**Background**

Research and screening laboratories measure absorbance, fluorescence and luminescence in microplates, often on separate instruments. They want one benchtop multi-mode microplate reader. It is a hybrid: a tunable light path for developing assays, and a path with exchangeable optical filters for fast, sensitive routine reads.

**Goals**

- Read ANSI/SLAS plates (127.76 x 85.48 mm) with 96, 384 or 1536 wells, up to 25 mm high.
- Tune from 260 to 900 nm, with a choice of bandwidth.
- Read fluorescence from above or below the well, and luminescence in a lit laboratory.
- Keep at least three filter pairs loaded. Users change sets from the front without tools, can't fit a set in the wrong place, and never expose the lamp or detector.
- Let users replace the lamp from the front with the cover on.
- Warm the plate to 55 °C and shake it. A heater fault must not cause overheating.
- Present the plate within 5 s, wholly outside the casing, for a hand or a robot. The plate support takes 10 N of hand pressure.

**Constraints**

- At most 500 mm wide, 600 mm deep and 420 mm high, closed and without plugs; at most 35 kg.
- External supply: 24 V, 250 W, three-pin. Data: USB B and RS-232 (DE-9). An optional outside dispenser plugs into a DA-26 socket.
- Outside and plate support are wiped with 70% ethanol.
- It travels by carrier, so moving parts must be secured.
- 400 a year. This is a premium instrument: performance comes before cost, but tooling must suit small batches.
- The maker assembles and calibrates in house and has a machine shop and printers. Suppliers offer castings, mouldings, extrusions, sheet metal, springs, rubber, formed plastics, plating, circuit boards, optics and motion parts.

## Design

## What the wells and the hand ask

The outermost wells of a 1536-well plate lie 47 x 2.25 = 105.75 mm and 31 x 2.25 = 69.75 mm apart. Each must reach every probe. Filter light and tunable light get separate top probes 51 mm apart, so the cross travel must be at least 156.75 mm; I take 160 mm. The other axis also carries the plate out, and takes 230 mm.

The worst hand load is 10 N on the front edge of the presented carrier, 180 mm ahead of the carriage that holds it. The other demands are darkness, 55 °C and 250 W.

## Two optical systems in one bench space

| Choice | Taken | Alternative, and why it loses |
|---|---|---|
| Scanning | Plate moves | Moving probes flex the light guides at every well and need a 106 x 70 mm opening in the warm, dark lid |
| Filter optics | Under the chamber | Beside it, with the beam across: 396 mm hood + 150 mm from lamp to selector motor = 546 mm, over 500 mm |
| Stage drive | Toothed belts, 40 mm a turn | A 2 mm screw needs 115 turns in 5 s, or 1,380 rpm |
| Plate door | Pushed open by the carrier | A motor adds a drive and a sensor for a movement the stage already makes |

The stack sets the height. The base's top is at 35 mm, the filter bays reach 117 mm, and the deck starts at 118 mm. The chamber's hood ends at 208 mm, with the probe head above it. The monochromators and controller board stand behind a bulkhead.

## Carrying the plate out

Two Y rails carry a saddle; one X rail on the saddle carries the milled carrier. The Y motor gives 0.26 N m / 6.37 mm = 41 N of holding force at the belt, against 12 N needed. The X motor gives 22 N against 5 N.

A sprung bolt pushes the plate into a datum corner, with 7 mm x 0.47 N/mm = 3.3 N on a nominal plate. A peg meets the chamber's sill on the way out and draws the bolt back, so the plate lies free.

The door's torsion spring must lift the door from 86° open. The door weighs about 115 g, which gives 1.13 N x 39 mm = 44 N mm. The spring gives 0.61 N mm per degree x (50 + 86) = 83 N mm.

## Changing filters without meeting the lamp

Each cartridge holds a wheel of four 18 mm filters, driven 3:1 by a pinion that stays in the bay. A quarter turn is 150 full motor steps. One thumbscrew holds the cartridge. A pin holds it 7 mm short of its seat in the other bay, where its key hole would lie at the bottom.

A spring shutter follows the cartridge out for 19 mm and covers the opening to the lamp or detector. Its spring gives about 3 N at first and 0.8 N at the end (0.12 N/mm x 26 and 7 mm).

A selector arm swings 26° to put either the top or the bottom probe's guide in the beam. The ports lie 12.6 mm apart, so the idle one faces blank wall.

The lamp sits beside the excitation bay. Two front screws free its shield and bracket.

## Tuning the light

A single grating lets too much scattered excitation through to a dim emission, so each path has two in series. With 600 lines/mm and a 90° fold, sin θ = 0.0006 x λ / (2 cos 45°): 6.3° at 260 nm and 22.4° at 900 nm. Geared steppers turn the gratings.

The middle slit is 60 mm from the gratings, where dispersion is about 27.8 x 0.83 = 23 nm/mm. A wheel offers slits from 0.18 to 0.85 mm, in three sets: one open and two behind long-pass filters that stop second-order light.

## Warm, dark and still

At 55 °C in a 20 °C room, 0.23 m² of bare metal at 10 W/m²K and 0.17 m² under foam at 3 W/m²K lose (2.3 + 0.5) x 35 = 98 W. Four 35 W foils on the dry outside give 140 W, and a thermal cut-out opens at 80 °C. With all four stuck on, the chamber settles at about 20 °C + 140 W / 2.8 W/K = 70 °C: 15 °C too hot, yet the cut-out stays closed. Stainless posts limit heat flow to the base.

The plate door closes on a land around the mouth. A 2 mm foam gasket, squeezed to 1.4 mm, seals frame to hood; foam also fills the hood's corners and wipes the probe barrels. A reed switch senses the door so that the board can shut off the flash and detectors.

## Materials and processes at 400 a year

| Pieces | Material | Process and what it asks |
|---|---|---|
| Fascia, service door | ABS | Injection moulded, painted; draft and even walls |
| Cover, rear housing, lid, bulkhead | Steel DC01, 1.5 mm | Laser-cut, bent, powder coated; one bend radius, clinch nuts for threads |
| Base, deck, saddle | Aluminium 6061-T6 | Laser-cut plate, drilled and tapped |
| Hood | Aluminium 5052-H32, 3 mm | Laser-cut, bent, black anodised |
| Carrier, filter bays, condensers, probe head, monochromator boxes | Aluminium 6061-T6 | Milled, anodised; round inside corners |
| Filter wheels | Aluminium 6061-T6 | Turned, hobbed; run-out for the hob |
| Cartridges, shutters, lamp parts | Steel DC01 | Laser-cut, bent where needed, black zinc |
| Posts | Stainless steel 303 | Sawn, drilled, tapped |
| Pinions, axles | Brass C360 | Turned; pinions hobbed |
| Gaskets, blankets | Foam | Die-cut |

Vacuum forming would not give the fascia its rear bosses and sleeves in one piece. Steel for base and deck would add 2.5 dm³ x 5.15 kg/dm³ = 13 kg.

Motors, rails, belts, lamps, detectors, gratings, lenses, light guides, fans, sockets and switches are bought.

## Order of assembly

1. Legs, filter bays with their light guides, cartridges, condensers and first detector go on the base.
2. Posts and deck follow, with heaters, stage and plate door.
3. The hood goes on with its heaters, shipping lock and top probes. Two dowels locate it.
4. Bulkhead, board, monochromators, their guides and wiring follow.
5. Rear housing and lid close the back; the lamp goes in from the front.
6. Cover and fascia slide on together from the front, held by two side screws.
7. Calibration and a light-leak test finish it.

## Check against the brief

| Target | Verdict |
|---|---|
| Plate formats, 25 mm high | Travel and height met: 34 mm from nest floor to raised probe. Spot size in 1536 wells to be tested |
| 260 to 900 nm | Met in grating angle; signal at both ends to be tested, as is absorbance with the photodiode under the plate |
| Choice of bandwidth | To be tested; see below |
| Above and below | Met with filters; missed for tunable light, which reads fluorescence only from above. A cure takes a guide selector at each monochromator and another bottom probe, so the buyer must say before release whether filters are enough from below |
| Luminescence in a lit room | To be tested |
| Three filter pairs | Met: four |
| Tool-free, keyed, shuttered sets | Tool-free and keyed: met. Never exposing lamp or detector: the 16 mm holes in shutter and lid overlap for the first 16 mm of withdrawal, but the filter wheel still covers them. They reach at most 16 + 8 = 24 mm from its centre, and its radius is 28 mm. Stray light past the wheel and shutter force to be tested |
| Lamp from the front | Met: the 87 x 66 mm shield and the smaller bracket pass a 147 x 75 mm window; two screws free the lamp on its bracket, and two more hold it there |
| 55 °C, shaking, heater fault | 55 °C and shaking to be tested; 140 W against about 98 W. Heater fault: missed. Before release the cut-out must open just above the hood's working temperature, which has to be measured; a test must show whether the deck's foils need a second one |
| Out in 5 s | To be tested; 5.75 motor turns, 2 s at 3 turns/s |
| Wholly outside | Met: about 6 mm ahead of the fascia. Slots 40 mm wide give fingers room; a robot's grip is to be tested |
| 10 N on the support | Carrier met: beside the nest, with one side taking it all, 10 N x 93 mm / 115 mm³ = 8 MPa, against about 240 MPa at yield. Sag through the rails to be tested |
| 500 x 600 x 420 mm | Met: 448 x 541 x 380 mm over sockets, screw heads and bumpers |
| 35 kg | About 28 kg (plates and hood 9, steel casing 10, motors 2, rest 7); to be weighed |
| 24 V, 250 W | To be tested; heaters and lamps take 180 W, leaving 70 W |
| Data, dispenser and power sockets | Met: USB B, DE-9, DA-26, and a three-pin inlet for 16 A, against 250 W / 24 V = 10.4 A |
| Ethanol wiping | To be tested on the painted ABS, the coated steel and the carrier |
| Secured for transport | Not yet shown. A screw enters the homed carrier by 7 mm; its bending under shock has to be worked out. Probe head and optics are held only by their drives; to be tested, and they need locks or packing if they shift |
| Cost | Not costed; the fascia's mould is the largest doubt, and its price spread over 400 a year has to be worked out before release |

The model doesn't have these changes yet: it still has the 80 °C cut-out, and it lacks the guide selectors and the other bottom probe for tunable light.

Weak spots still open:

- The outer slit at the flash lamp and at the detector is fixed at 0.85 mm, about 20 nm wide. The 0.18 mm middle slit spans 4 nm alone, but that doesn't prove a 4 nm bandpass. The width through all slits in series must be worked out; if the wheel hardly changes it, the outer slits must become selectable too.
- The shutter spring's last 0.8 N works against about 0.6 N of cartridge friction (250 g at 0.25). If the shutter's own drag takes the 0.2 N left, the spring must be stronger.
- The filter wheel has 0.8 mm end float, so its nominal 0.3 mm gap to the shutter guide can reach 1 mm. A 0.7 mm shim behind the wheel must cut the float to 0.1 mm, which it needs to turn freely.
- The service door has no handle. It needs an estimated 55 N from two thumbs on its bottom corners, so it must get a grip or weaker magnets.
- The X motor works inside the warm chamber, so its driver must be off between moves. Shaking gives it no such rest: its temperature while it shakes a plate at 55 °C has to be measured.

design.py (build123d, millimetres) builds the pieces and their assembly, and ends with product, the parts list, where each made piece names the folder of its shop programs. Its other words: bodies: what moves as one, the first standing still; joins: how the copies of a body hold; joints: a tree, each at 0 in the pose drawn; flexible: thin and springy; stops: copies that meet at the end of a range; couples: gears, screws, belts and cables; followers: pushed along until they touch; springs: their two ends; cables: drawn only; order: each copy with the way it comes from, and how far; show: about six seconds of the product at work; pushed: stays until it is moved on; bends: pressed aside as the other moves; yearly: how many are made in a year; spec: the ratings, loads, sizes and flows of such a product. Part 1 of 4:

FILE: design.py
"""Hybrid multi-mode microplate reader: filter and monochromator optics around a heated XY stage.

The optional modules (injectors, polarisers, flash lamp for the filters) are not fitted.
"""
import math
from functools import cache

from build123d import *


X, Y, Z = Vector(1, 0, 0), Vector(0, 1, 0), Vector(0, 0, 1)
SIDES = (-1, 1)
CUT = Mode.SUBTRACT
STANDING = (Align.CENTER, Align.CENTER, Align.MIN)
CLEAR = {2.5: 2.9, 3: 3.4, 4: 4.5, 5: 5.5}  # clearance holes
CLINCH = 4.2  # hole of a self-clinching nut or standoff M3
PORT, NOSE, GUIDE_EAR = 8, 8, 9  # seat of every light guide, length of a ferrule in it, and a flange's screw beside it

# Cover and rear housing
HALF, BOTTOM, TOP, COVER_DEPTH, SKIN = 217.5, 20, 380, 336, 1.5
INSIDE, MIDDLE = HALF - SKIN, (BOTTOM + TOP) / 2
FLANGE = 18
VENT_PITCH, VENT_Z, VENT_LENGTHS = 8, 74, (36, 56, 56, 56, 56, 56, 36)
VENT_Y = {1: 131, -1: 269.5}
HATCH_Y, HATCH_Z = (24, 165), (185, 338)
HATCH_STUDS = [(y, z) for y in (HATCH_Y[0] + 8, HATCH_Y[1] - 8) for z in (HATCH_Z[0] + 30, HATCH_Z[1] - 8)]
HATCH_MAGNETS = [(y, z) for y, _ in HATCH_STUDS[::2] for z in (HATCH_Z[0] + 10, HATCH_Z[1] - 20)]
MAGNET = (5, 2)
REAR_HALF, REAR_Y, REAR_TOP, REAR_SLOPE, REAR_LIP_Z = 212, 467, 353, 65, 233
FAN_Y, FAN_Z, FAN_PITCH, FAN_SLOTS = 380.5, 324, 32, (19, 25, 38, 38, 38, 25, 19)
SOCKET_Y, SERIAL_Z, USB_Z, DISPENSER_Z = 347.5, 279, 251, 207
SERIAL, DISPENSER, SHELL = (17.8, 25), (26.1, 33.3), 9.2  # D-sub pin shells E and A (IEC 60807): length and screw pitch; their width
POWER_Y, POWER_Z, PLUG_Z, ACCESS_HOLE = 364, 142.5, 167, (414, 226)
LOOM_SCREWS = [(s * 202, REAR_Y, z) for s in SIDES for z in (98, 220)] + [(-202, REAR_Y, 205)]
BUMPERS = [(s * x, REAR_Y, z) for s in SIDES for x, z in ((197, 54), (180, 220))]
GROMMETS = {"low": (0, 90), "high": (-180, 250), "chamber": (-90, 90)}

# Fascia and doors
WALL, DRAFT = 3, 1
BOW, BOW_R = 66, 1020
STEP_BOW, STEP_BOW_R, STEP_APEX = 37.5, 865, 170
STEP_X, LEDGE_Z, GROOVE_Z = 27.5, 178, 230
NOTCH_X, NOTCH_Z, ARCH_Z, ARCH_R = -145, 135, 235, 690
RECESS_HALF, RECESS_Z, RECESS_Y, DOOR_GAP, DOOR_RIM = 165, 124, -33.5, 1.5, 8
WINDOWS, WINDOW_Z, WINDOW_Y = ((-154, -7), (92, 146)), (39, 114), -26
SWITCH_X, ROCKER_Z, ROCKER_Y, BUTTON_Z, BUTTON_Y = -191, 60, -52, 92, -58
FASCIA_SCREWS = [(s * 205, 0, z) for s in SIDES for z in (44, 362)] + [(100, 0, 367.5)]
SERVICE_AXIS, HINGE_X, HINGE_Y, HINGE_SCREWS = (-43, 28), 116, -32.5, (13, 26)
SERVICE_SWING = 93  # the door ends just over the bench, which takes a hand that leans on it
CATCH = (42, RECESS_Y, 113)
DOOR_X, DOOR_Z, DOOR_Y, DOOR_T = (-140, 22), 138, -30, 3
DOOR_AXIS, DOOR_LUG, FRAME_X, FRAME_BACK = (-23, 143), 6, (-152, 40), -19.4
SILL_Z, SILL_T, LAND_Z, GASKET_T = 136.5, 1.2, 148.5, 2  # the border under the door; the land behind it
DOOR_SWING = round(2 * math.degrees(math.atan2(DOOR_AXIS[1] - SILL_Z, DOOR_AXIS[0] - DOOR_Y)), 1)  # until its face lies on that border
REED, DOOR_MAGNET_Z = (4, 20), 224
COIL_R, COIL_WIRE, COIL_TURNS, COIL_LEGS, COIL_ANGLES = 3, 0.9, 10, (15, 2.7), (6, 172)

# Inside of the rocker switch
ROCKER_PIVOT, ROCKER_TILT, ROCKER_HEEL, SWITCH_FLOOR, SWITCH_TABS = 1, 10, (8, -2), -11.5, (-7, 0)
ROCKER_SWING = 2 * ROCKER_TILT  # the contact blade swings as far the other way
STEM_ROOT, STEM_HALF, STEM_L, CLICK_SEAT, PLUNGER_R, PLUNGER_L, PLUNGER_TRAVEL = 5.3, 1.8, 10, 1, 1.2, 4.2, [-0.2, 0.6]
BLADE_Z, BLADE_T, BLADE_HALF, CRADLE_HALF, CRADLE_H = -10.4, 0.6, 2.4, 3.2, 3
CLICK_WIRE, CLICK_D, CLICK_FREE = 0.35, 2.4, 8
PLUNGER_REACH = ((ROCKER_PIVOT - BLADE_Z) * math.cos(math.radians(ROCKER_TILT)) - BLADE_T - PLUNGER_R) / math.cos(math.radians(ROCKER_SWING)) + PLUNGER_R  # from the pivot to its tip
CLICK_SPRING = PLUNGER_REACH - PLUNGER_L - CLICK_SEAT

# Chassis
BASE_Z, BASE_TOP, BASE_FRONT, FOOT_T = 27, 35, -21, 5
FEET = [(s * x, y, BASE_Z) for s in SIDES for x, y in ((188, 9), (195, 303), (160, 435))]
EDGE_Z = (BASE_Z + BASE_TOP) / 2
COVER_SCREW_Y, TONGUE, REAR_SCREWS = 325, 208, (-150, 0, 150)
DECK_Z, DECK_TOP, DECK_HALF, DECK_FRONT, DECK_REAR = 118, 124, 195, -29, 324
POSTS = [(-185, 30), (-175, 300), (185, 92), (175, 300)]
HOOD_T, HOOD_FRONT, HOOD_TOP, HOOD_SCREWS = 3, -18, 208, (50, 170, 305)
HOOD_PIN, HOOD_PIN_Y = 2.98, 110  # two dowels bring the hood back to its aligned place
MOUTH_X, MOUTH_Z = (-135, 17), (153, 195)
HEATER, HEATER_X, HEATER_Y, CUTOUT = (80, 130), (-75, 120), 85, (-75, 180, HOOD_TOP)
HEATER_TAB, LOW_HEATER_X, LOW_HEATER_Y, BLANKET, BAFFLE = (20, 62), (-20, 115), 146, 10, 8
BULKHEAD_Y, BULKHEAD_SCREW_Y = COVER_DEPTH - SKIN, 326
REAR_TIES = [(s * 202, z) for s in SIDES for z in (60, 110)]

# Stage
PLATE = (127.76, 85.48, 14.35)  # ANSI/SLAS microplate
NEST, NEST_FLOOR, CARRIER_T, CARRIER_HALF = (128.4, 86.2), 4, 10, 72.5  # SBS nest
LANE, HOME, REACH, X_TRAVEL, Y_TRAVEL = -59, 115, 125, 160, 230
RAIL_H, BLOCK_L, BLOCK_HOLES = 13, 34.7, [(a * 7.5, b * 10) for a in SIDES for b in SIDES]  # miniature rail 12
Y_RAIL_X, Y_RAIL, X_RAIL, Z_RAIL, SADDLE_T = 170, 275, 225, 75, 5
Y_BELT_X, Y_DRIVE, Y_IDLER, X_BELT_Y, X_DRIVE, X_IDLER = -140, 300, -3, 26, -105, 165
PULLEY_R, BELT_Z, SPACER, TAKE_UP = 20 / math.pi, 5.5, 26, 3  # GT2, 20 teeth
BOLT_X, BOLT_PEG_Y, BOLT_SEAT, BOLT_TAIL, BOLT_SPRING, BOLT_TRAVEL, BOLT_AXIS = 62, 101, 106, 118, 16, 3.5, 3.8
BOLT_REACH = 2.5  # past a nominal plate; one 0.5 smaller with corners of R4.8 takes 2
SENSOR_Y, SENSOR_X, DOWEL = (-40, 275), (-78, 40), 3.98
LOCK, LOCK_BLOCK, LOCK_SCREWS, LOCK_TRAVEL = (30, 90), (15, 30, 36), 10, 11
FLEX_X, FLEX_ENTRY_Y, FLEX_DECK_Y, FLEX_SADDLE_Y, FLEX_SCREW = -106, 164, 185, 55, 10
CLAMP_HOLES, CLAMP_SET, CLAMP_SLIT, CLAMP_DEPTH = [(s * 8, -5) for s in SIDES], (-3, 3), (-0.5, 0.3), 7.5

# Optics
PROBE_X, PROBE_Y, PROBE_PITCH, Z_TRAVEL, BARREL, LOW_BARREL = -4, 78, 51, 18, 38, 9
LOW_PROBE_X, LOW_TAIL, TOP_BORE = 21, 24, 10  # the tail sets the guide back so far that the lens images it on the well's floor
SPIGOT = [(13.4, 0), (14.05, 0.8), (14.05, 5.8), (16, 5.8)]  # diameter, distance from its end; pressed into a reamed 14
HEAD_H, HEAD_LID, HEAD_BACK, HEAD_BEAM, HEAD_NUT = 26, 3, 72, 15.9, (40, 50)
HEAD_SCREWS, MIRROR_PITCH, SLIDER_HALF, RACK_X = ((-15, -40), (-15, 40), (40, -28)), 20, 38, 15
COLUMN, COLUMN_X, COLUMN_RAIL_X, COLUMN_BLOCK_Z = (65, 120, 5), (-10, 60), 17, 295
COLUMN_FEET, COLUMN_SENSOR = [(x, y) for x in (0, 52) for y in (113, 155)], (50, 315)
WHEEL_TEETH, PINION_TEETH, BACKLASH, GEAR_FACE, WHEEL_T, WHEEL_D = 60, 20, 0.15, 5, 17, 56  # module 1
FILTER, FILTER_T, FILTER_R, FILTER_LIP, CLIP_T, AXLE_HEAD = 18, 6, 16, 1.5, 0.8, 2.1
HOME_MAGNET, HALL = Vector(22.5, 0, WHEEL_T).rotate(Axis.Z, 45), (55, 21)
BAY_X, BAY_Y, BAY_HALF, BAY_DEPTH, BAY_WALL, BAY_OPEN, AXLE_Y, GEAR_X = (-28, 110), -12, 41, 104, (-8, 6), 32, 40, 9
BAY_LID_SCREWS, BAY_FEET, BAY_INNER, KEY_Z = ((56, -38), (56, 38), (99, 0)), ((19, 24), (19, 80)), 34, 20
CARTRIDGE_T, PLAY, THUMB_X, EAR, CONDENSER_T = 2, 0.3, -2, 22, 20
FRONT_SCREWS, GUIDE_SCREWS = [(18, s * 18) for s in SIDES], [(84, s * 10) for s in SIDES]
SHUTTER_T, SHUTTER_HALF, SHUTTER_NECK, SHUTTER_TAIL, SHUTTER_TRAVEL, SHUTTER_SEAT, SHUTTER_SPRING = 3, (11, 15), 58, 72, 19, 54, 22
SELECTOR_R, SELECTOR_SLANT, SELECTOR_TURN, SELECTOR_T, SELECTOR_HALF, SELECTOR_LIFT, SELECTOR_STOP = 28, 40, 26, 8, 19.5, 13, 5
SHIELD_X, SHIELD_Y, SHIELD_Z, LAMP_T, LAMP_SCREW = (-151, -78), -25, (42, 108), 2, (18, 7)
MONO_X, MONO_Y, MONO_HALF, MONO_EDGES, MONO_H, MONO_WALL = 95, 398, 88, (-28, 68), 60, 6
GRATING_X, MONO_BEAM, SLIT_R, FOIL = 60, 33, 20, 0.2
SLITS = (0.18, 0.4, 0.6, 0.75, 0.85)
MONO_LID_SCREWS = [(s * 83.5, y) for s in SIDES for y in (-23.5, 62.5)]
SLIT_FEET, SLIT_WALL = ((-24, -12), (-24, 50)), (-9, -6)
MONO_HALLS, MONO_LEADS = [(-GRATING_X, 23), (GRATING_X, 23), (7, SLIT_R)], [(s * 45, 40) for s in SIDES]
GRATING_MAGNET, SLIT_MAGNET = (9.5, -2, 4.5), (-5, 0, 4.5)
SMALL_PITCH, LARGE_PITCH, PILOT = 23, 31, 22.1  # NEMA 11 and NEMA 17 flanges

# Controller board
BOARD, BOARD_Z, BOARD_T, STANDOFF = (300, 150), 260, 1.6, 8
BOARD_HOLES = [(x, s * 70) for x in (-145, -13, 145) for s in SIDES] + [(s * 110, 0) for s in SIDES]
MOTORS = ("Y", "X", "EX wheel", "EM wheel", "Z", "Mirror", "EX selector", "Grating 1", "Grating 2", "Grating 3", "Grating 4", "Slit 1", "Slit 2", "EM selector")
HEADERS = {
    **{name: (-108 + 36 * (i % 7), 66 if i < 7 else -66) for i, name in enumerate(MOTORS)},
    **{name: (-138, 62 - 17 * i) for i, name in enumerate(("Fan 2", "Serial", "USB", "Dispenser", "Eject", "Lamp", "Rocker", "Power"))},
    **{name: (138, 60 - 10 * i) for i, name in enumerate(("Fan 1", "Flash", "Cut-out", "Heater 1", "Heater 2", "Heater 3", "Heater 4", "Home 1", "Home 2", "Home 3", "PMT 1", "PMT 2", "Photodiode"))},
    **{f"Home {k}": (52, 67.5 - 9 * k) for k in range(4, 12)}, "Door": (80, 20),
}


def seat(at, out=Z, x=None):
    return Location(Plane(origin=at, x_dir=x, z_dir=out))


def point(place, *at):
    return (place * Pos(*at)).position


def square(pitch, x=0, y=0):
    return [(x + a * pitch / 2, y + b * pitch / 2) for a in SIDES for b in SIDES]


def level(spots, z):
    return [(x, y, z) for x, y in spots]


# Places of the units
SADDLE_AT = Pos(0, HOME + REACH, DECK_TOP + RAIL_H)
CARRIER_AT = Pos(LANE, HOME, DECK_TOP + 2 * RAIL_H + SADDLE_T)
PLATE_OFFSET = ((PLATE[0] - NEST[0]) / 2, (PLATE[1] - NEST[1]) / 2)
Y_RAILS = [seat((s * Y_RAIL_X, HOME + REACH - Y_TRAVEL / 2, DECK_TOP), Z, Y) for s in SIDES]
X_RAIL_AT = SADDLE_AT * Pos(LANE + X_TRAVEL / 2, 0, SADDLE_T)
Y_STOPS = [(10 - Y_RAIL_X, y) for y in (HOME + REACH + BLOCK_L / 2 + 2, HOME + REACH - Y_TRAVEL - BLOCK_L / 2 - 2)]
X_STOPS = [(x, -10) for x in (LANE - BLOCK_L / 2 - 2, LANE + X_TRAVEL + BLOCK_L / 2 + 2)]
Y_CLAMP = seat((Y_BELT_X + PULLEY_R, 10, 0), Z, Y)
X_CLAMP = seat((0, REACH + X_BELT_Y + PULLEY_R, 0), Z, -X)
CLAMPS = [SADDLE_AT * Y_CLAMP, CARRIER_AT * X_CLAMP]
BELTS = [seat((Y_BELT_X, Y_DRIVE, DECK_TOP), Z, -Y), SADDLE_AT * Pos(X_DRIVE, X_BELT_Y, SADDLE_T)]
SPANS = (Y_DRIVE - Y_IDLER, X_IDLER - X_DRIVE)
IDLERS = [p * Pos(span, 0) for p, span in zip(BELTS, SPANS)]
PULLEYS = [p * seat((0, 0, 17), -Z, X) for p in BELTS]
STAGE_MOTORS = [BELTS[0] * Pos(0, 0, DECK_Z - DECK_TOP), BELTS[1] * seat((0, 0, SPACER), -Z, X)]
HEAD_AT = Pos(PROBE_X, PROBE_Y, HOOD_TOP + COLUMN[2] + Z_TRAVEL)
HEAD_TOP = HEAD_H + HEAD_LID
COLUMN_Y, COLUMN_TOP = PROBE_Y + HEAD_BACK + RAIL_H, HOOD_TOP + COLUMN[1]
Z_RAIL_AT = seat((COLUMN_RAIL_X, COLUMN_Y, COLUMN_BLOCK_Z - Z_TRAVEL / 2 - 5), -Y, Z)
Z_MOTOR_AT = seat((PROBE_X + HEAD_NUT[0], PROBE_Y + HEAD_NUT[1], COLUMN_TOP), -Z, X)
Z_BLOCK = seat((COLUMN_RAIL_X, COLUMN_Y, COLUMN_BLOCK_Z), -Y, Z)
NUT_SCREWS = [(HEAD_NUT[0] + s * 8, HEAD_NUT[1]) for s in SIDES]
SLIDER_AT = HEAD_AT * Pos(0, 0, HEAD_BEAM)
PINION_X, PINION_Y, BEAM_Y = RACK_X + PINION_TEETH / 2, AXLE_Y + (WHEEL_TEETH + PINION_TEETH) / 2, AXLE_Y - FILTER_R
BAY_Z = BASE_TOP + BAY_HALF
BAYS = [Pos(BAY_X[0], BAY_Y, BAY_Z) * Rot(0, 180, 0), Pos(BAY_X[1], BAY_Y, BAY_Z)]
WHEELS = [p * seat((GEAR_X, AXLE_Y, 0), X, Y) for p in BAYS]
FILTER_SEATS = [p * Rot(0, 0, 90 * k) * Pos(FILTER_R, 0, FILTER_LIP) for p in WHEELS for k in range(4)]
FRONT_PLATES = [p * Pos(0, -CARTRIDGE_T / 2) * Rot(turn, 0, 0) for p, turn in zip(BAYS, (180, 0))]  # turned over for EX, so both key holes are at the top
SHUTTER_X = BAY_OPEN - 0.1 - SHUTTER_T / 2
TO_BEAM = -Y.rotate(Axis.X, -SELECTOR_SLANT)
SELECTOR = seat(Vector(BAY_WALL[0], BEAM_Y) - TO_BEAM * SELECTOR_R, -X, TO_BEAM)
SELECTORS = [p * SELECTOR * Pos(0, 0, 0.2) * Rot(0, 0, SELECTOR_TURN / 2) for p in BAYS]
SELECTOR_DRIVES = [p * SELECTOR * seat((0, 0, SELECTOR_LIFT), -Z, X) for p in BAYS]
SELECTOR_PORTS = [Vector(SELECTOR_R, 0).rotate(Axis.Z, s * SELECTOR_TURN / 2) for s in SIDES]  # to the top probe, to the bottom one
DRIVES = [*(p * seat((0, PINION_Y, 0), X, Y) for p in BAYS), HEAD_AT * seat((PINION_X, 0, HEAD_TOP), -Z, X)]
PINIONS = [p * Pos(0, 0, GEAR_X) * Rot(0, 0, turn) for p, turn in zip(DRIVES, (180 / PINION_TEETH, 180 / PINION_TEETH, 0))]
DIAGONAL = SMALL_PITCH / math.sqrt(2)
CONDENSERS = [p * seat((BAY_OPEN + 3, BEAM_Y, 0), X, s * Y) for p, s in zip(BAYS, SIDES)]
CONDENSER_FEET = [(s * 16, CONDENSER_T / 2) for s in SIDES]
LAMP_AT = CONDENSERS[0] * Pos(0, 0, CONDENSER_T + 2 * LAMP_T)
LAMP_SCREWS = [point(CONDENSERS[0], BEAM_Y, s * LAMP_SCREW[0], LAMP_SCREW[1]) for s in SIDES]
MONOS = [seat((s * MONO_X, MONO_Y, BASE_TOP - MONO_EDGES[0]), Y, -X) for s in SIDES]
MONO_FEET = [(s * 40, MONO_EDGES[0], MONO_H / 2) for s in SIDES]
MONO_PORTS = [p * seat((s * GRATING_X, MONO_EDGES[1], MONO_BEAM), Y, -X) for p in MONOS for s in SIDES]
GRATING_DRIVES = [p * Pos(s * GRATING_X, 0) for p in MONOS for s in SIDES]
HOLDERS = [p * Pos(0, 0, 9.5) * Rot(0, 0, s * 45) for p, s in zip(GRATING_DRIVES, SIDES * 2)]
SLIT_DRIVE = seat((SLIT_WALL[0], SLIT_R, MONO_BEAM), X, Y)
SLIT_HUBS = [p * SLIT_DRIVE * Pos(0, 0, -SLIT_WALL[0]) for p in MONOS]
PMTS, FLASH_AT = [CONDENSERS[1] * Pos(0, 0, CONDENSER_T), MONO_PORTS[3] * Pos(0, 0, FOIL)], MONO_PORTS[1] * Pos(0, 0, FOIL)
SMALL_MOTORS = [*(p * Rot(0, 0, 45) for p in DRIVES), *(p * SLIT_DRIVE for p in MONOS)]
PROBES = [(PROBE_X + k * PROBE_PITCH, PROBE_Y) for k in (0, 1)]
LOW_PROBES = [(LOW_PROBE_X, PROBE_Y), PROBES[1]]
LOW_PORTS = [seat((*p, DECK_TOP - SPIGOT[-1][1] - LOW_TAIL), -Z) for p in LOW_PROBES]
HALLS = [p * seat((BAY_OPEN + 3, *HALL), X, Z) for p in BAYS]
GRATING_HALLS = [p * seat((*spot, MONO_WALL), Z, Y) for p in MONOS for spot in MONO_HALLS[:2]]
SLIT_HALLS = [p * Pos(*MONO_HALLS[2], MONO_WALL) for p in MONOS]
FERRULES = [*(p * Pos(port + SELECTOR_T * Z) for p in SELECTORS for port in SELECTOR_PORTS), LOW_PORTS[0]]
HEAD_PORTS = [seat((-20, 0, HEAD_BEAM), -X, Y), seat((0, 0, HEAD_TOP), Z, -X), Pos(PROBE_PITCH, 0, HEAD_TOP)]
FLANGES = [*(HEAD_AT * p for p in HEAD_PORTS), MONO_PORTS[0], MONO_PORTS[2]]
SENSORS = [Pos(*SENSOR_Y, DECK_TOP), SADDLE_AT * Pos(*SENSOR_X, SADDLE_T), seat((COLUMN_SENSOR[0], COLUMN_Y, COLUMN_SENSOR[1]), -Y, Z)]
HEATERS = [seat((x, LOW_HEATER_Y, DECK_Z), -Z, Y) for x in LOW_HEATER_X] + [Pos(x, HEATER_Y, HOOD_TOP) for x in HEATER_X]  # all on the dry side
LOCK_AT = Pos(LANE + LOCK[0], HOME + LOCK[1], HOOD_TOP)
FLEX_CLIPS = [Pos(FLEX_X, FLEX_DECK_Y, DECK_TOP), SADDLE_AT * Pos(FLEX_X, FLEX_SADDLE_Y, SADDLE_T)]
HOOD_PINS = [seat((s * DECK_HALF, HOOD_PIN_Y, (DECK_Z + DECK_TOP) / 2), s * X) for s in SIDES]
REED_AT = seat((0, FRAME_BACK - 3.8, ARCH_Z + 5), -Z)
HATCH_X = -HALF - MAGNET[1]
BOARD_AT = seat((0, BULKHEAD_Y + STANDOFF, BOARD_Z), Y, -X)
FANS = [seat((s * (REAR_HALF - SKIN), FAN_Y, FAN_Z), -s * X, -s * Y) for s in SIDES]
SOCKETS = [seat((REAR_HALF, SOCKET_Y, z), X, Z) for z in (SERIAL_Z, DISPENSER_Z, USB_Z)]
POWER_AT, ROCKER_AT, BUTTON_AT = seat((REAR_HALF, POWER_Y, POWER_Z), X, Z), seat((SWITCH_X, ROCKER_Y, ROCKER_Z), -Y, Z), seat((SWITCH_X, BUTTON_Y, BUTTON_Z), -Y, X)
STEM_AT, BLADE_AT = ROCKER_AT * Pos(0, 0, ROCKER_PIVOT) * Rot(0, -ROCKER_TILT, 0), ROCKER_AT * Pos(0, 0, BLADE_Z) * Rot(0, ROCKER_TILT, 0)
PLUNGER_AT = STEM_AT * Pos(0, 0, -CLICK_SEAT - CLICK_SPRING)
HINGES = [Pos(s * HINGE_X, HINGE_Y, SERVICE_AXIS[1]) * Rot(0, 90 + s * 90, 0) for s in SIDES]
SLOPE_AT = seat((0, REAR_Y + SKIN - REAR_SLOPE, REAR_TOP), Y + Z, X)  # its y runs down the slope
LID_SCREWS = [p for s in SIDES for p in (Pos(s * 203, 346, REAR_TOP), SLOPE_AT * Pos(s * 203, 32), SLOPE_AT * Pos(s * 203, 63))]
FRAME_FEET = [(x, DOOR_AXIS[0]) for x in (FRAME_X[0] + 6, FRAME_X[1] - 12)]
DOOR_HOOK = Vector(COIL_R, COIL_LEGS[1]).rotate(Axis.Z, COIL_ANGLES[1])
COIL_AT = seat((DOOR_X[1] - DOOR_LUG - 3.5 - COIL_TURNS * (COIL_WIRE + 0.1), *DOOR_AXIS), X, Y)


def box(x0, x1, y0, y1, z0, z1, r=0, mode=Mode.ADD):
    """A block between those planes, its upright corners rounded by r."""
    with BuildSketch(Plane.XY.offset(z0)) as outline:
        with Locations(((x0 + x1) / 2, (y0 + y1) / 2)):
            RectangleRounded(abs(x1 - x0), abs(y1 - y0), r) if r else Rectangle(abs(x1 - x0), abs(y1 - y0))
    extrude(outline.sketch, z1 - z0, dir=Z, mode=mode)


def rods(points, d, length, way=Z, mode=Mode.ADD):
    with Locations(*[seat(p, way) for p in points]):
        Cylinder(d / 2, length, align=STANDING, mode=mode)


def holes(points, d, depth, way=-Z):
    rods(points, d, depth, way, CUT)


def turned(*profile):
    """Revolves the outline (radius, z) about z."""
    with BuildSketch(Plane.XZ) as section:
        Polygon(*profile, align=None)
    revolve(section.sketch, Axis.Z)


def prism(plane, corners, start, end, r=0, mode=Mode.ADD):
    with BuildSketch(plane.offset(start)) as outline:
        Polygon(*corners, align=None)
        if r:
            fillet(outline.vertices(), r)
    extrude(outline.sketch, end - start, dir=plane.z_dir, mode=mode)


def strip(plane, corners, start, end, t=SKIN):
    """Bent sheet: corners are those of its outer face, anticlockwise; the inside radius is t."""
    outer = [Vector(p) for p in corners]
    left = [Z.cross(b - a).normalized() for a, b in zip(outer, outer[1:])]
    inner = [p + (a + b) * (t / (1 + a.dot(b))) for p, a, b in zip(outer, left[:1] + left, left + left[-1:])]
    with BuildSketch(plane.offset(start)) as section:
        Polygon(*outer, *inner[::-1], align=None)
        for side, r in ((outer, 2 * t), (inner, t)):
            fillet([section.vertices().sort_by_distance(p)[0] for p in side[1:-1]], r)
    extrude(section.sketch, end - start, dir=plane.z_dir)


def grille(x, y, z, pitch, width, lengths):
    """Upright slots through a side wall."""
    with BuildSketch(Plane.YZ.offset(x)) as slots:
        for k, length in enumerate(lengths):
            with Locations((y + pitch * (k - (len(lengths) - 1) / 2), z)):
                SlotOverall(length, width, rotation=90)
    extrude(slots.sketch, SKIN, both=True, mode=CUT)


def motor_seat(place, spots, d, depth):
    """Pilot bore and screw holes, from a motor's flange into its mount."""
    way = place.z_axis.direction
    holes([place.position], PILOT, depth, way)
    holes([point(place, *p, 0) for p in spots], CLEAR[d], depth, way)


def take_up(place, t):
    """Slots in which a belt's motor slides to tighten it."""
    with BuildSketch(Plane(place)) as slots:
        with Locations(*square(LARGE_PITCH)):
            SlotCenterToCenter(TAKE_UP, CLEAR[4])
    extrude(slots.sketch, -t, mode=CUT)


def rail_holes(length, step=25):
    return [(x + 12.5 - length / 2, 0) for x in range(0, length - 24, step)]


def gear_outline(teeth):
    """Involute wheel of module 1 and 20 degrees, a tooth on +x."""
    base, root, tip = teeth / 2 * math.cos(math.radians(20)), teeth / 2 - 1.25, teeth / 2 + 1
    involute = lambda r: math.tan(a := math.acos(min(base / r, 1))) - a
    flank = lambda r, s: Vector(r, 0).rotate(Axis.Z, s * math.degrees((math.pi / 2 - BACKLASH) / teeth + involute(teeth / 2) - involute(r)))
    with BuildLine() as tooth:
        for s in SIDES:
            ThreePointArc(flank(root, s), flank(teeth / 2, s), flank(tip, s))
        RadiusArc(flank(tip, 1), flank(tip, -1), tip)
        RadiusArc(flank(root, -1).rotate(Axis.Z, 360 / teeth), flank(root, 1), root)
    return Face(Wire([e.rotate(Axis.Z, 360 * k / teeth) for k in range(teeth) for e in tooth.edges()]))


# Fascia and doors

def bowed(front, radius=BOW_R, apex=MIDDLE):
    """All that lies behind a face which stands out to y = -front at the height apex."""
    sag = radius - math.sqrt(radius ** 2 - 240 ** 2)
    with BuildPart() as body:
        with BuildSketch(Plane.YZ):
            with BuildLine():
                arc = ThreePointArc((sag - front, apex - 240), (-front, apex), (sag - front, apex + 240))
                Polyline(arc @ 1, (40, apex + 240), (40, apex - 240), arc @ 0)
            make_face()
        extrude(amount=HALF + 60, both=True)
    return body.part


def panel(x0, x1, z0, z1, grow=0, r=0):
    """An upright outline, as (x, z)."""
    with BuildSketch() as outline:
        with Locations(((x0 + x1) / 2, (z0 + z1) / 2)):
            Rectangle(x1 - x0 + 2 * grow, z1 - z0 + 2 * grow)
        if r:
            fillet(outline.vertices(), r + grow)
    return outline.face()


def arched(x0, x1, z0, crown, grow=0, r=0):
    """The outline of the plate door and its opening: the arch is highest at the fascia's step."""
    top = lambda x: (x, crown - ARCH_R + math.sqrt((ARCH_R + grow) ** 2 - (x - STEP_X) ** 2))
    with BuildSketch() as outline:
        with BuildLine():
            arc = ThreePointArc(top(x0 - grow), top((x0 + x1) / 2), top(x1 + grow))
            Polyline(arc @ 1, (x1 + grow, z0 - grow), (x0 - grow, z0 - grow), arc @ 0)
        make_face()
        if r:
            fillet(outline.vertices(), r + grow)
    return outline.face()


def drafted(outline, y0, y1, draft=DRAFT):
    """An upright outline drawn from y0 to y1, narrowing as it goes."""
    face = Plane.XZ.offset(-y0) * outline
    return Solid.extrude_taper(face if face.normal_at().Y * (y1 - y0) > 0 else -face, Y * (y1 - y0), draft)


def disc(x, z, d):
    return Pos(x, z) * Face(Wire.make_circle(d / 2))


@cache
def fascia_body(wall):
    """The fascia as a solid body; with a wall, the room behind it."""
    front = -BOW - 4
    with BuildPart() as body:
        add(drafted(panel(-HALF, HALF, BOTTOM, TOP, -wall), 0, front))
        add(bowed(BOW - wall, BOW_R - wall), mode=Mode.INTERSECT)
        step = drafted(panel(-HALF - 20, STEP_X, LEDGE_Z, TOP + 20, wall), front, 0)
        add(step - bowed(STEP_BOW - wall, STEP_BOW_R - wall, STEP_APEX), mode=CUT)
        add(drafted(arched(NOTCH_X, STEP_X, NOTCH_Z, ARCH_Z, wall), front, DOOR_Y - 1), mode=CUT)
        if not wall:
            fillet([e for e in body.edges() if e.bounding_box().min.Y < -1 and not e.is_interior], 1.2)
        add(drafted(panel(-RECESS_HALF, RECESS_HALF, 0, RECESS_Z, wall), front, RECESS_Y + wall), mode=CUT)
        for x0, x1 in WINDOWS:
            add(drafted(panel(x0, x1, *WINDOW_Z, wall, 6), RECESS_Y - 1, WINDOW_Y), mode=CUT)
        for s in SIDES:
            add(drafted(panel(s * (HINGE_X - 16) - 18, s * (HINGE_X - 16) + 18, 0, SERVICE_AXIS[1] + 7.5, wall), RECESS_Y - 1, HINGE_Y + wall), mode=CUT)
        floor = wall and 2  # the switches take a thinner panel
        add(drafted(panel(SWITCH_X - 10, SWITCH_X + 10, ROCKER_Z - 13, ROCKER_Z + 13, floor, 1), front, ROCKER_Y + floor), mode=CUT)
        add(drafted(disc(SWITCH_X, BUTTON_Z, 18 + 2 * floor), front, BUTTON_Y + floor), mode=CUT)
        if not wall:
            prism(Plane.YZ, [(front, GROOVE_Z - 4), (1.8 - BOW, GROOVE_Z - 1.5), (1.8 - BOW, GROOVE_Z + 1.5), (front, GROOVE_Z + 4)], 0, HALF, mode=CUT)
            holes([point(p, x, 0, 0) for p in HINGES for x in HINGE_SCREWS], 2.3, 9, Y)
            holes([CATCH], MAGNET[0] + 0.1, MAGNET[1], Y)
    return body.part


def make_fascia():
    with BuildPart() as fascia:
        add(fascia_body(WALL))
        for x, _, z in FASCIA_SCREWS:  # bosses for the inserts
            add(drafted(disc(x, z, 10), -BOW, 0, 0.5), mode=CUT)
            add(drafted(disc(x, z, 5), 0, -BOW, 0.5) & fascia_body(WALL))
        for x, _, z in [*(point(p, x, 0, 0) for p in HINGES for x in HINGE_SCREWS)]:
            add(drafted(disc(x, z, 6), RECESS_Y, BASE_FRONT - 1.5), mode=CUT)
        add(drafted(disc(*CATCH[::2], 9), RECESS_Y, DOOR_Y + 0.5), mode=CUT)
    room = fascia.part
    with BuildPart() as fascia:
        add(fascia_body(0))
        add(room, mode=CUT)
        box(SWITCH_X - 6.5, SWITCH_X + 6.5, ROCKER_Y, ROCKER_Y + 2, ROCKER_Z - 9.7, ROCKER_Z + 9.7, mode=CUT)
        holes([BUTTON_AT.position], 12.2, 2, Y)
    return fascia.part


def service_body(wall):
    half, top = RECESS_HALF - DOOR_GAP, RECESS_Z - DOOR_GAP
    return drafted(panel(wall - half, half - wall, BOTTOM - 3 * wall, top - wall), SERVICE_AXIS[0] + 2, -BOW - 4) & bowed(BOW - wall, BOW_R - wall)


def make_service_door(drilled=True):
    y, z = SERVICE_AXIS
    with BuildPart() as door:
        add(service_body(0))
        add(bowed(BOW - DOOR_RIM), mode=CUT)
        add(service_body(WALL), mode=CUT)
        for x in (-HINGE_X - 2, HINGE_X + 2):
            add(drafted(panel(x - 1.5, x + 1.5, z - 4.7, z + 4.7), y - 7, y + 4.5, 0.5))
        for s in SIDES:  # their gussets
            add(drafted(panel(s * (HINGE_X + 8) - 6, s * (HINGE_X + 8) + 6, z + 4, z + 5.6), y - 7.5, y + 3, 0.5))
            prism(Plane.XY, [(s * (HINGE_X + a), y + b) for a, b in ((3.6, 3.1), (14.5, -6), (14.5, 3.1))], z + 3.9, z + 5.7, mode=CUT)
        for x in (WALL - RECESS_HALF, RECESS_HALF - WALL):  # the drill reaches the lugs through these notches
            add(drafted(panel(x - 4, x + 4, z - 3.5, z + 3.5), y + 3, y - 3, 3), mode=CUT)
        add(drafted(disc(*CATCH[::2], 9), -BOW, RECESS_Y, 0.5) & bowed(BOW - 1))  # post of the magnet, with gussets
        add(drafted(panel(CATCH[0] - 22, CATCH[0] + 22, CATCH[2] - 0.9, CATCH[2] + 0.9), -60.5, RECESS_Y - 2, 0.5))
        for s in SIDES:
            prism(Plane.XY, [(CATCH[0] + s * x, y) for x, y in ((23, -58), (23, RECESS_Y), (5, RECESS_Y))], CATCH[2] - 1, CATCH[2] + 1, mode=CUT)
        add(drafted(disc(*CATCH[::2], MAGNET[0] + 0.1), RECESS_Y, -BOW, 0.5) & bowed(BOW - WALL, BOW_R - WALL), mode=CUT)
        for s in SIDES * drilled:
            holes([(s * (HINGE_X + 4), y, z)], 4.2, 4, -s * X)
    return door.part


def make_hinge_bracket():
    reach = SERVICE_AXIS[0] - HINGE_Y
    with BuildPart() as bracket:
        strip(Plane.XY, [(32, 0), (0, 0), (0, reach)], -3.5, 3.5)
        rods([(0, reach, 0)], 7, SKIN, X)
        box(6, 32, -SKIN, 0, -6, 6)
        holes([(0, reach, 0)], 3.1, SKIN, X)
        holes([(x, 0, 0) for x in HINGE_SCREWS], 3.2, SKIN, -Y)
    return bracket.part


def make_door_frame():  # the door shuts on a land all round the mouth
    front, deep = Plane.XZ.offset(-DOOR_Y), FRAME_BACK - DOOR_Y
    with BuildPart() as frame:
        box(*FRAME_X, DOOR_Y, FRAME_BACK, DECK_TOP, REED_AT.position.Z)
        extrude(front * arched(*DOOR_X, SILL_Z + 0.5, ARCH_Z - 4, 0.5, 3), DOOR_T, dir=Y, mode=CUT)
        extrude(front * panel(*MOUTH_X, *MOUTH_Z, r=3.5), deep, dir=Y, mode=CUT)
        extrude(front * panel(*DOOR_X, SILL_Z + 0.5, LAND_Z - 0.5, 0.5, 3), deep, dir=Y, mode=CUT)
        extrude(front.offset(-SILL_T) * panel(*DOOR_X, DECK_TOP + 3.5, LAND_Z - 0.5, 0.5, 3), deep, dir=Y, mode=CUT)
        holes([(x - s * 1.5, DOOR_Y, SILL_Z + 2) for s, x in zip(SIDES, DOOR_X)], 6, DOOR_T, Y)  # the open door lies in these corners
        holes([(FRAME_X[0], *DOOR_AXIS)], 3.1, FRAME_X[1] - FRAME_X[0], X)
        holes(level(FRAME_FEET, DECK_TOP), 3, 9, Z)
        holes([(FRAME_X[1] - 6, DOOR_Y, DOOR_AXIS[1])], 3, DOOR_AXIS[0] - DOOR_Y, Y)
        holes([REED_AT.position], REED[0] + 0.1, REED[1] + 1)
    return frame.part


def make_frame_gasket():  # squeezed 30% between frame and hood, it keeps light out and heat in
    with BuildPart() as gasket:
        box(MOUTH_X[0] - 6, MOUTH_X[1] + 6, LAND_Z, MOUTH_Z[1] + 6, 0, GASKET_T, 3)
        box(*MOUTH_X, *MOUTH_Z, 0, GASKET_T, 3, CUT)
    return gasket.part


def make_plate_door():
    y, z = DOOR_AXIS
    with BuildPart() as door:
        extrude(Plane.XZ.offset(-DOOR_Y) * arched(*DOOR_X, DOOR_Z, ARCH_Z - 4, r=3), DOOR_T, dir=Y)
        for x in (DOOR_X[0] + 1, DOOR_X[1] - 1 - DOOR_LUG):  # hinge lugs
            box(x, x + DOOR_LUG, DOOR_Y + DOOR_T, y + 3, z - 3.8, z + 3.2)
        holes([(DOOR_X[0], y, z)], 3.1, DOOR_X[1] - DOOR_X[0], X)
        holes([(DOOR_X[1], y + DOOR_HOOK.X, z + DOOR_HOOK.Y)], 1.1, DOOR_LUG + 1, -X)
        holes([(REED_AT.position.X, DOOR_Y + DOOR_T, DOOR_MAGNET_Z)], MAGNET[0] + 0.1, MAGNET[1], -Y)
    return door.part


def make_hinge_rod():
    with BuildPart() as rod:
        rods([(0, 0, 0)], 3, FRAME_X[1] - FRAME_X[0])
    return rod.part


def make_spring_sleeve():  # it keeps the spring's hook in the door's lug
    length = COIL_AT.position.X - DOOR_X[0] - DOOR_LUG - 2.5
    with BuildPart() as sleeve:
        turned((1.6, 0), (3, 0), (3, length), (1.6, length))
    return sleeve.part


def make_door_spring():  # a torsion spring, its turns drawn as a sleeve
    high = COIL_TURNS * (COIL_WIRE + 0.1)
    first, last = (Vector(COIL_R, 0).rotate(Axis.Z, a) for a in COIL_ANGLES)
    with BuildPart() as spring:
        turned(*[(COIL_R + a * COIL_WIRE / 2, z) for a, z in ((-1, -0.5), (1, -0.5), (1, high + 0.5), (-1, high + 0.5))])
        rods([first], COIL_WIRE - 0.01, COIL_LEGS[0], -Y.rotate(Axis.Z, COIL_ANGLES[0]))
        with BuildLine() as leg:
            FilletPolyline(last + Z * high, DOOR_HOOK + Z * high, DOOR_HOOK + Z * (high + 7.5), radius=1.5)
        with BuildSketch(leg.wire() ^ 0):
            Circle(COIL_WIRE / 2 - 0.005)
        sweep(path=leg.wire())
    return spring.part


# Casing and chassis

def make_cover():
    front = 2 * SKIN
    with BuildPart() as cover:
        strip(Plane.XZ, [(HALF, BOTTOM), (HALF, TOP), (-HALF, TOP), (-HALF, BOTTOM)], -COVER_DEPTH, -front)
        for s in SIDES:  # flanges for the fascia
            strip(Plane.XY, [(s * (HALF - FLANGE), 0), (s * HALF, 0), (s * HALF, 20)][::s], BOTTOM, TOP - 5)
            box(s * (HALF - FLANGE), s * (TONGUE + 1), 0, SKIN, BASE_Z - 0.5, BASE_TOP, mode=CUT)  # this slot rides on the base
        strip(Plane.YZ, [(20, TOP), (0, TOP), (0, TOP - FLANGE)], FLANGE + 1 - HALF, HALF - FLANGE - 1)
        for s in SIDES:
            grille(s * HALF, VENT_Y[s], VENT_Z, VENT_PITCH, 4, VENT_LENGTHS)
            holes([(s * HALF, COVER_SCREW_Y, EDGE_Z)], CLEAR[4], SKIN, -s * X)
        grille(HALF, 280, 362, 7, 3.5, (24, 24, 24))
        extrude(Plane.YZ.offset(-HALF) * panel(*HATCH_Y, HATCH_Z[0] + 25, HATCH_Z[1], -16, 21), SKIN, dir=X, mode=CUT)
        holes([(-HALF, y, z) for y, z in HATCH_STUDS], CLEAR[3], SKIN, X)
        holes(FASCIA_SCREWS, CLEAR[4], SKIN, Y)
    return cover.part


def make_hatch():  # it hangs on four studs, magnets draw it to the cover, and it is pulled off by its edge
    with BuildPart() as hatch:
        with BuildSketch(Plane.YZ.offset(HATCH_X)) as outline:
            add(panel(*HATCH_Y, *HATCH_Z))
            fillet(outline.vertices().group_by(Axis.X)[0], 5)
        extrude(amount=-SKIN)
        holes([(HATCH_X, y, z) for y, z in HATCH_STUDS], 3, SKIN, -X)
    return hatch.part


def make_rear_housing():
    front, top, bend = COVER_DEPTH, REAR_TOP - SKIN, 2 * SKIN
    knee = REAR_Y + SKIN - REAR_SLOPE + REAR_TOP - (SKIN + bend) * math.sqrt(2)  # y + z along the sloped edge
    slope = Plane(SLOPE_AT.position, x_dir=X, z_dir=Z - Y)
    with BuildPart() as housing:
        strip(Plane.XY, [(REAR_HALF, front), (REAR_HALF, REAR_Y), (-REAR_HALF, REAR_Y), (-REAR_HALF, front)], BASE_Z, knee - REAR_Y + bend)
        for s in SIDES:
            x, lip = s * REAR_HALF, s * (REAR_HALF - 16)
            side = [(front, BASE_Z), (REAR_Y - bend, BASE_Z), (REAR_Y - bend, knee - REAR_Y + bend), (knee - top + bend, top - bend), (front, top - bend)]
            prism(Plane.YZ, side, x, x - s * SKIN)
            strip(Plane.XZ, [(x, top - 12), (x, top), (lip, top)][::s], -front, 2 + top - bend - knee)  # flanges under the lid
            strip(slope, [(x, -12), (x, -SKIN), (lip, -SKIN)][::s], -78, -12)
            box(x, x - s * SKIN, front, front + bend, 43, 127, mode=CUT)
            strip(Plane.XY, [(lip, front), (x, front), (x, front + 12)][::s], 45, 125)
            grille(x, FAN_Y, FAN_Z, 5.6, 3, FAN_SLOTS)
            holes([(x, y, z) for y, z in square(FAN_PITCH, FAN_Y, FAN_Z)], CLEAR[3], SKIN, -s * X)
        for place, (shell, pitch) in zip(SOCKETS, (SERIAL, DISPENSER)):
            extrude(place * panel(-shell / 2, shell / 2, -SHELL / 2, SHELL / 2, 1, 1.3), -SKIN, dir=X, mode=CUT)
            holes([point(place, s * pitch / 2, 0, 0) for s in SIDES], 3.2, SKIN, -X)
        extrude(SOCKETS[2] * panel(-6.1, 6.1, -5.6, 5.6), -SKIN, dir=X, mode=CUT)
        holes([POWER_AT.position], 20.2, SKIN, -X)
        holes([(REAR_HALF, POWER_Y, PLUG_Z)], 8, SKIN, -X)
        holes([(-REAR_HALF, *ACCESS_HOLE)], 4, SKIN, X)
        holes([(x, REAR_Y, EDGE_Z) for x in REAR_SCREWS] + LOOM_SCREWS, CLEAR[3], SKIN, -Y)
        holes([(x, front, z) for x, z in REAR_TIES], CLINCH, SKIN, Y)
        for p in LID_SCREWS:
            holes([p.position], CLINCH, 2 * SKIN, -p.z_axis.direction)
    return housing.part


def make_rear_lid():
    back = REAR_Y + SKIN
    with BuildPart() as lid:
        strip(Plane.YZ, [(back, REAR_LIP_Z), (back, REAR_TOP - REAR_SLOPE), (back - REAR_SLOPE, REAR_TOP), (COVER_DEPTH + 12, REAR_TOP)], -REAR_HALF, REAR_HALF)
        strip(Plane.YZ, [(COVER_DEPTH, REAR_TOP + 7), (COVER_DEPTH, REAR_TOP - SKIN), (COVER_DEPTH + 20, REAR_TOP - SKIN)], -REAR_HALF, REAR_HALF)
        for p in LID_SCREWS:
            holes([p.position], CLEAR[3], SKIN, -p.z_axis.direction)
    return lid.part


def make_bulkhead():
    front, half, top = COVER_DEPTH - FLANGE, INSIDE - 2, TOP - SKIN - 0.5
    with BuildPart() as bulkhead:
        strip(Plane.YZ, [(front, BASE_TOP), (COVER_DEPTH, BASE_TOP), (COVER_DEPTH, top), (front, top)], -half, half)
        holes([(x, BULKHEAD_SCREW_Y, BASE_TOP) for x in REAR_SCREWS], CLINCH, SKIN, Z)
        holes([(x, BULKHEAD_Y, z) for x, z in REAR_TIES], CLEAR[3], SKIN, Y)
        holes([point(BOARD_AT, x, y, -STANDOFF) for x, y in BOARD_HOLES], CLINCH, SKIN, Y)
        holes([(x, BULKHEAD_Y, z) for x, z in GROMMETS.values()], 20, SKIN, Y)
        with BuildSketch(Plane.XZ.offset(-COVER_DEPTH)):  # air passes to the fans
            with Locations((-140, 90), (140, 90)):
                with GridLocations(12, 0, 5, 1):
                    SlotOverall(60, 6, rotation=90)
        extrude(amount=SKIN, mode=CUT)
    return bulkhead.part


BAY_SCREWS = [tuple(point(p, x, y, 0))[:2] for p in BAYS for x, y in BAY_FEET]
CONDENSER_SCREWS = [tuple(point(p, x, 0, z))[:2] for p in CONDENSERS for x, z in CONDENSER_FEET]
MONO_SCREWS = [tuple(point(p, *foot))[:2] for p in MONOS for foot in MONO_FEET]
BULKHEAD_SCREWS = [(x, BULKHEAD_SCREW_Y) for x in REAR_SCREWS]


def make_base():
    free, pad = INSIDE - 0.6, COVER_SCREW_Y - 12  # the cover slides clear, and bears only at its screws
    half = [(TONGUE, BASE_FRONT), (TONGUE, 6), (free, 6), (free, pad - 10), (INSIDE, pad), (INSIDE, COVER_DEPTH), (REAR_HALF - 3, COVER_DEPTH), (REAR_HALF - 3, REAR_Y - SKIN)]
    with BuildPart() as base:
        prism(Plane.XY, half + [(-x, y) for x, y in half[::-1]], BASE_Z, BASE_TOP, 2)
        holes(FEET, 5, 8, Z)
        holes(level(POSTS, BASE_TOP), CLEAR[4], 8)
        holes(level(BAY_SCREWS + CONDENSER_SCREWS + MONO_SCREWS + BULKHEAD_SCREWS, BASE_TOP), CLEAR[3], 8)
        for s in SIDES:
            holes([(s * INSIDE, COVER_SCREW_Y, EDGE_Z)], 4, 11, -s * X)
        holes([(x, REAR_Y - SKIN, EDGE_Z) for x in REAR_SCREWS], 3, 9, -Y)
    return base.part


def make_leg():
    with BuildPart() as leg:
        turned((2.5, 0), (8, 0), (8, BASE_Z - FOOT_T), (2.5, BASE_Z - FOOT_T))
    return leg.part


def make_post():  # stainless, so that the warm deck loses little heat to the base
    with BuildPart() as post:
        rods([(0, 0, 0)], 16, DECK_Z - BASE_TOP)
        holes([(0, 0, 0)], 4, 13, Z)
        holes([(0, 0, DECK_Z - BASE_TOP)], 4, 13)
    return post.part


def make_deck():
    t = DECK_TOP - DECK_Z
    with BuildPart() as deck:
        box(-DECK_HALF, DECK_HALF, DECK_FRONT, DECK_REAR, DECK_Z, DECK_TOP, 3)
        holes(level(POSTS, DECK_TOP), CLEAR[4], t)
        holes([point(p, *h, 0) for p in Y_RAILS for h in rail_holes(Y_RAIL, 50)] + [IDLERS[0].position, point(FLEX_CLIPS[0], FLEX_SCREW, 0, 0)], 3, t)
        holes([(FLEX_X, FLEX_ENTRY_Y, DECK_TOP)], 20, t)
        holes(level([*FRAME_FEET, SENSOR_Y], DECK_TOP), CLEAR[3], t)
        holes(level(Y_STOPS, DECK_TOP), DOWEL, t)
        holes(level(LOW_PROBES, DECK_TOP), 14, t)
        holes([BELTS[0].position], PILOT + TAKE_UP, t)
        take_up(BELTS[0], t)
        for s, pin in zip(SIDES, HOOD_PINS):
            holes([(s * DECK_HALF, y, DECK_Z + t / 2) for y in HOOD_SCREWS], 3, 8, -s * X)
            holes([pin.position], HOOD_PIN, 7, -s * X)
    return deck.part

def make_hood():
    t, x, back = HOOD_T, DECK_HALF + HOOD_T, DECK_REAR + HOOD_T
    relief, low = HOOD_TOP - 3 * t, DECK_Z - 3
    with BuildPart() as hood:
        strip(Plane.XZ, [(x, low), (x, HOOD_TOP), (-x, HOOD_TOP), (-x, low)], -HOOD_FRONT - 3 * t, 3 * t - back, t)
        strip(Plane.YZ, [(back, low), (back, HOOD_TOP), (HOOD_FRONT, HOOD_TOP), (HOOD_FRONT, DECK_TOP)], 3 * t - x, x - 3 * t, t)
        for s in SIDES:
            box(s * DECK_HALF, s * x, HOOD_FRONT, back, low, relief)
            holes([(s * x, y, (DECK_Z + DECK_TOP) / 2) for y in HOOD_SCREWS], CLEAR[3], t, -s * X)
            box(s * DECK_HALF, s * x, HOOD_PIN_Y - 1.55, HOOD_PIN_Y + 1.55, low, DECK_TOP - 1, mode=CUT)
        box(0.4 - DECK_HALF, DECK_HALF - 0.4, HOOD_FRONT, HOOD_FRONT + t, DECK_TOP, relief)
        box(0.4 - DECK_HALF, DECK_HALF - 0.4, DECK_REAR, back, low, relief)
        extrude(Plane.XZ.offset(-HOOD_FRONT) * panel(*MOUTH_X, *MOUTH_Z, r=2), t, dir=Y, mode=CUT)
        holes(level(PROBES, HOOD_TOP), 19, t)
        holes(level(COLUMN_FEET, HOOD_TOP), CLEAR[4], t)
        holes([point(Pos(CUTOUT), 0, s * 12, 0) for s in SIDES], 3, t)
        holes([point(LOCK_AT, 0, s * LOCK_SCREWS, 0) for s in SIDES], CLEAR[4], t)
        holes([LOCK_AT.position], CLEAR[5], t)
    return hood.part


def make_hood_blanket():
    with BuildPart() as blanket:
        box(5 - DECK_HALF, DECK_HALF - 5, HOOD_FRONT + 8, DECK_REAR - 4, 0, BLANKET, 5)
        box(PROBE_X - 23, PROBE_X + 69, PROBE_Y - 67, COLUMN_Y + 9, 0, BLANKET, 5, CUT)
        holes(level([CUTOUT[:2]], BLANKET), 36, BLANKET)
        holes([LOCK_AT.position + (BLANKET - HOOD_TOP) * Z], 36, BLANKET)
        holes([(x + HEATER_TAB[0], HEATER_Y + HEATER_TAB[1], BLANKET) for x in HEATER_X], 14, BLANKET)
    return blanket.part


def make_deck_blanket():
    with BuildPart() as blanket:
        box(5 - DECK_HALF, DECK_HALF - 5, BAY_Y + BAY_DEPTH + 11, Y_DRIVE - 30, 0, BLANKET, 5)
        holes([(FLEX_X, FLEX_ENTRY_Y, BLANKET)], 26, BLANKET)
        holes([point(p, *HEATER_TAB, DECK_Z - BLANKET) for p in HEATERS[:2]], 14, BLANKET)
    return blanket.part


def make_corner_baffle():  # it keeps light out of the hood's open corners
    with BuildPart() as baffle:
        box(0, HOOD_TOP - HOOD_T - DECK_TOP, -BAFFLE / 2, BAFFLE / 2, -BAFFLE / 2, BAFFLE / 2)
    return baffle.part


def make_probe_collar():  # it wipes the barrel and keeps light out
    with BuildPart() as collar:
        turned((7.8, 0), (15, 0), (15, 3), (7.8, 3))
    return collar.part


# Stage

def make_saddle():
    with BuildPart() as saddle:
        box(-Y_RAIL_X - 16, Y_RAIL_X + 16, -17, X_BELT_Y + 22, 0, SADDLE_T, 3)
        box(Y_BELT_X - 7, Y_BELT_X + 7, -25, -8, 0, SADDLE_T, 3, CUT)  # room for the head of the idler's screw
        box(FLEX_X - 11, FLEX_X + 17, X_BELT_Y, FLEX_SADDLE_Y + 5, 0, SADDLE_T, 3)
        take_up(Pos(X_DRIVE, X_BELT_Y, SADDLE_T), SADDLE_T)
        through = [(s * Y_RAIL_X + b, a) for s in SIDES for a, b in BLOCK_HOLES] + [SENSOR_X]
        holes(level(through, 0) + [point(Y_CLAMP, *h, 0) for h in CLAMP_HOLES], CLEAR[3], SADDLE_T, Z)
        holes([(LANE + X_TRAVEL / 2 + x, 0, 0) for x, _ in rail_holes(X_RAIL, 50)] + [(X_IDLER, X_BELT_Y, 0), (FLEX_X + FLEX_SCREW, FLEX_SADDLE_Y, 0)], 3, SADDLE_T, Z)
        holes(level(X_STOPS, 0), DOWEL, SADDLE_T, Z)
    return saddle.part


def make_spacer():
    with BuildPart() as spacer:
        turned((2, 0), (4, 0), (4, SPACER), (2, SPACER))
    return spacer.part


def make_carrier():
    x, y, half, tail = NEST[0] / 2, NEST[1] / 2, CARRIER_HALF, REACH + X_BELT_Y + 17
    with BuildPart() as carrier:
        prism(Plane.XY, [(-half, -55), (half, -55), (half, 130), (20, tail), (-22, tail), (-22, 110), (-half, 55)], 0, CARRIER_T, 6)
        box(-x, x, -y, y, NEST_FLOOR, CARRIER_T, mode=CUT)
        chamfer(carrier.faces().sort_by(Axis.Z)[-1].inner_wires()[0].edges(), 1)
        holes([(a * (x - 1.5), b * (y - 1.5), CARRIER_T) for a in SIDES for b in SIDES], 8, CARRIER_T - NEST_FLOOR)
        box(-20, 20, -65, 62, NEST_FLOOR, CARRIER_T, 6, CUT)  # room for fingers or a gripper
        box(-58, 58, -39, 39, 0, NEST_FLOOR, 6, CUT)
        box(BOLT_X - 5, BOLT_X + 5, 31, BOLT_SEAT + BOLT_SPRING, NEST_FLOOR, CARRIER_T, 2.5, CUT)
        with BuildSketch():
            with Locations((BOLT_X, BOLT_PEG_Y + (BOLT_TRAVEL - BOLT_REACH) / 2)):
                SlotCenterToCenter(BOLT_TRAVEL + BOLT_REACH - 0.2, 5.2, rotation=90)
        extrude(amount=NEST_FLOOR, mode=CUT)
        screws = [(a, REACH + b, CARRIER_T) for a, b in BLOCK_HOLES] + [point(X_CLAMP, *h, CARRIER_T) for h in CLAMP_HOLES]
        holes(screws, CLEAR[3], CARRIER_T)
        holes(screws, 6, CARRIER_T - 5)
        holes([(*LOCK, CARRIER_T)], CLEAR[5], CARRIER_T)
    return carrier.part
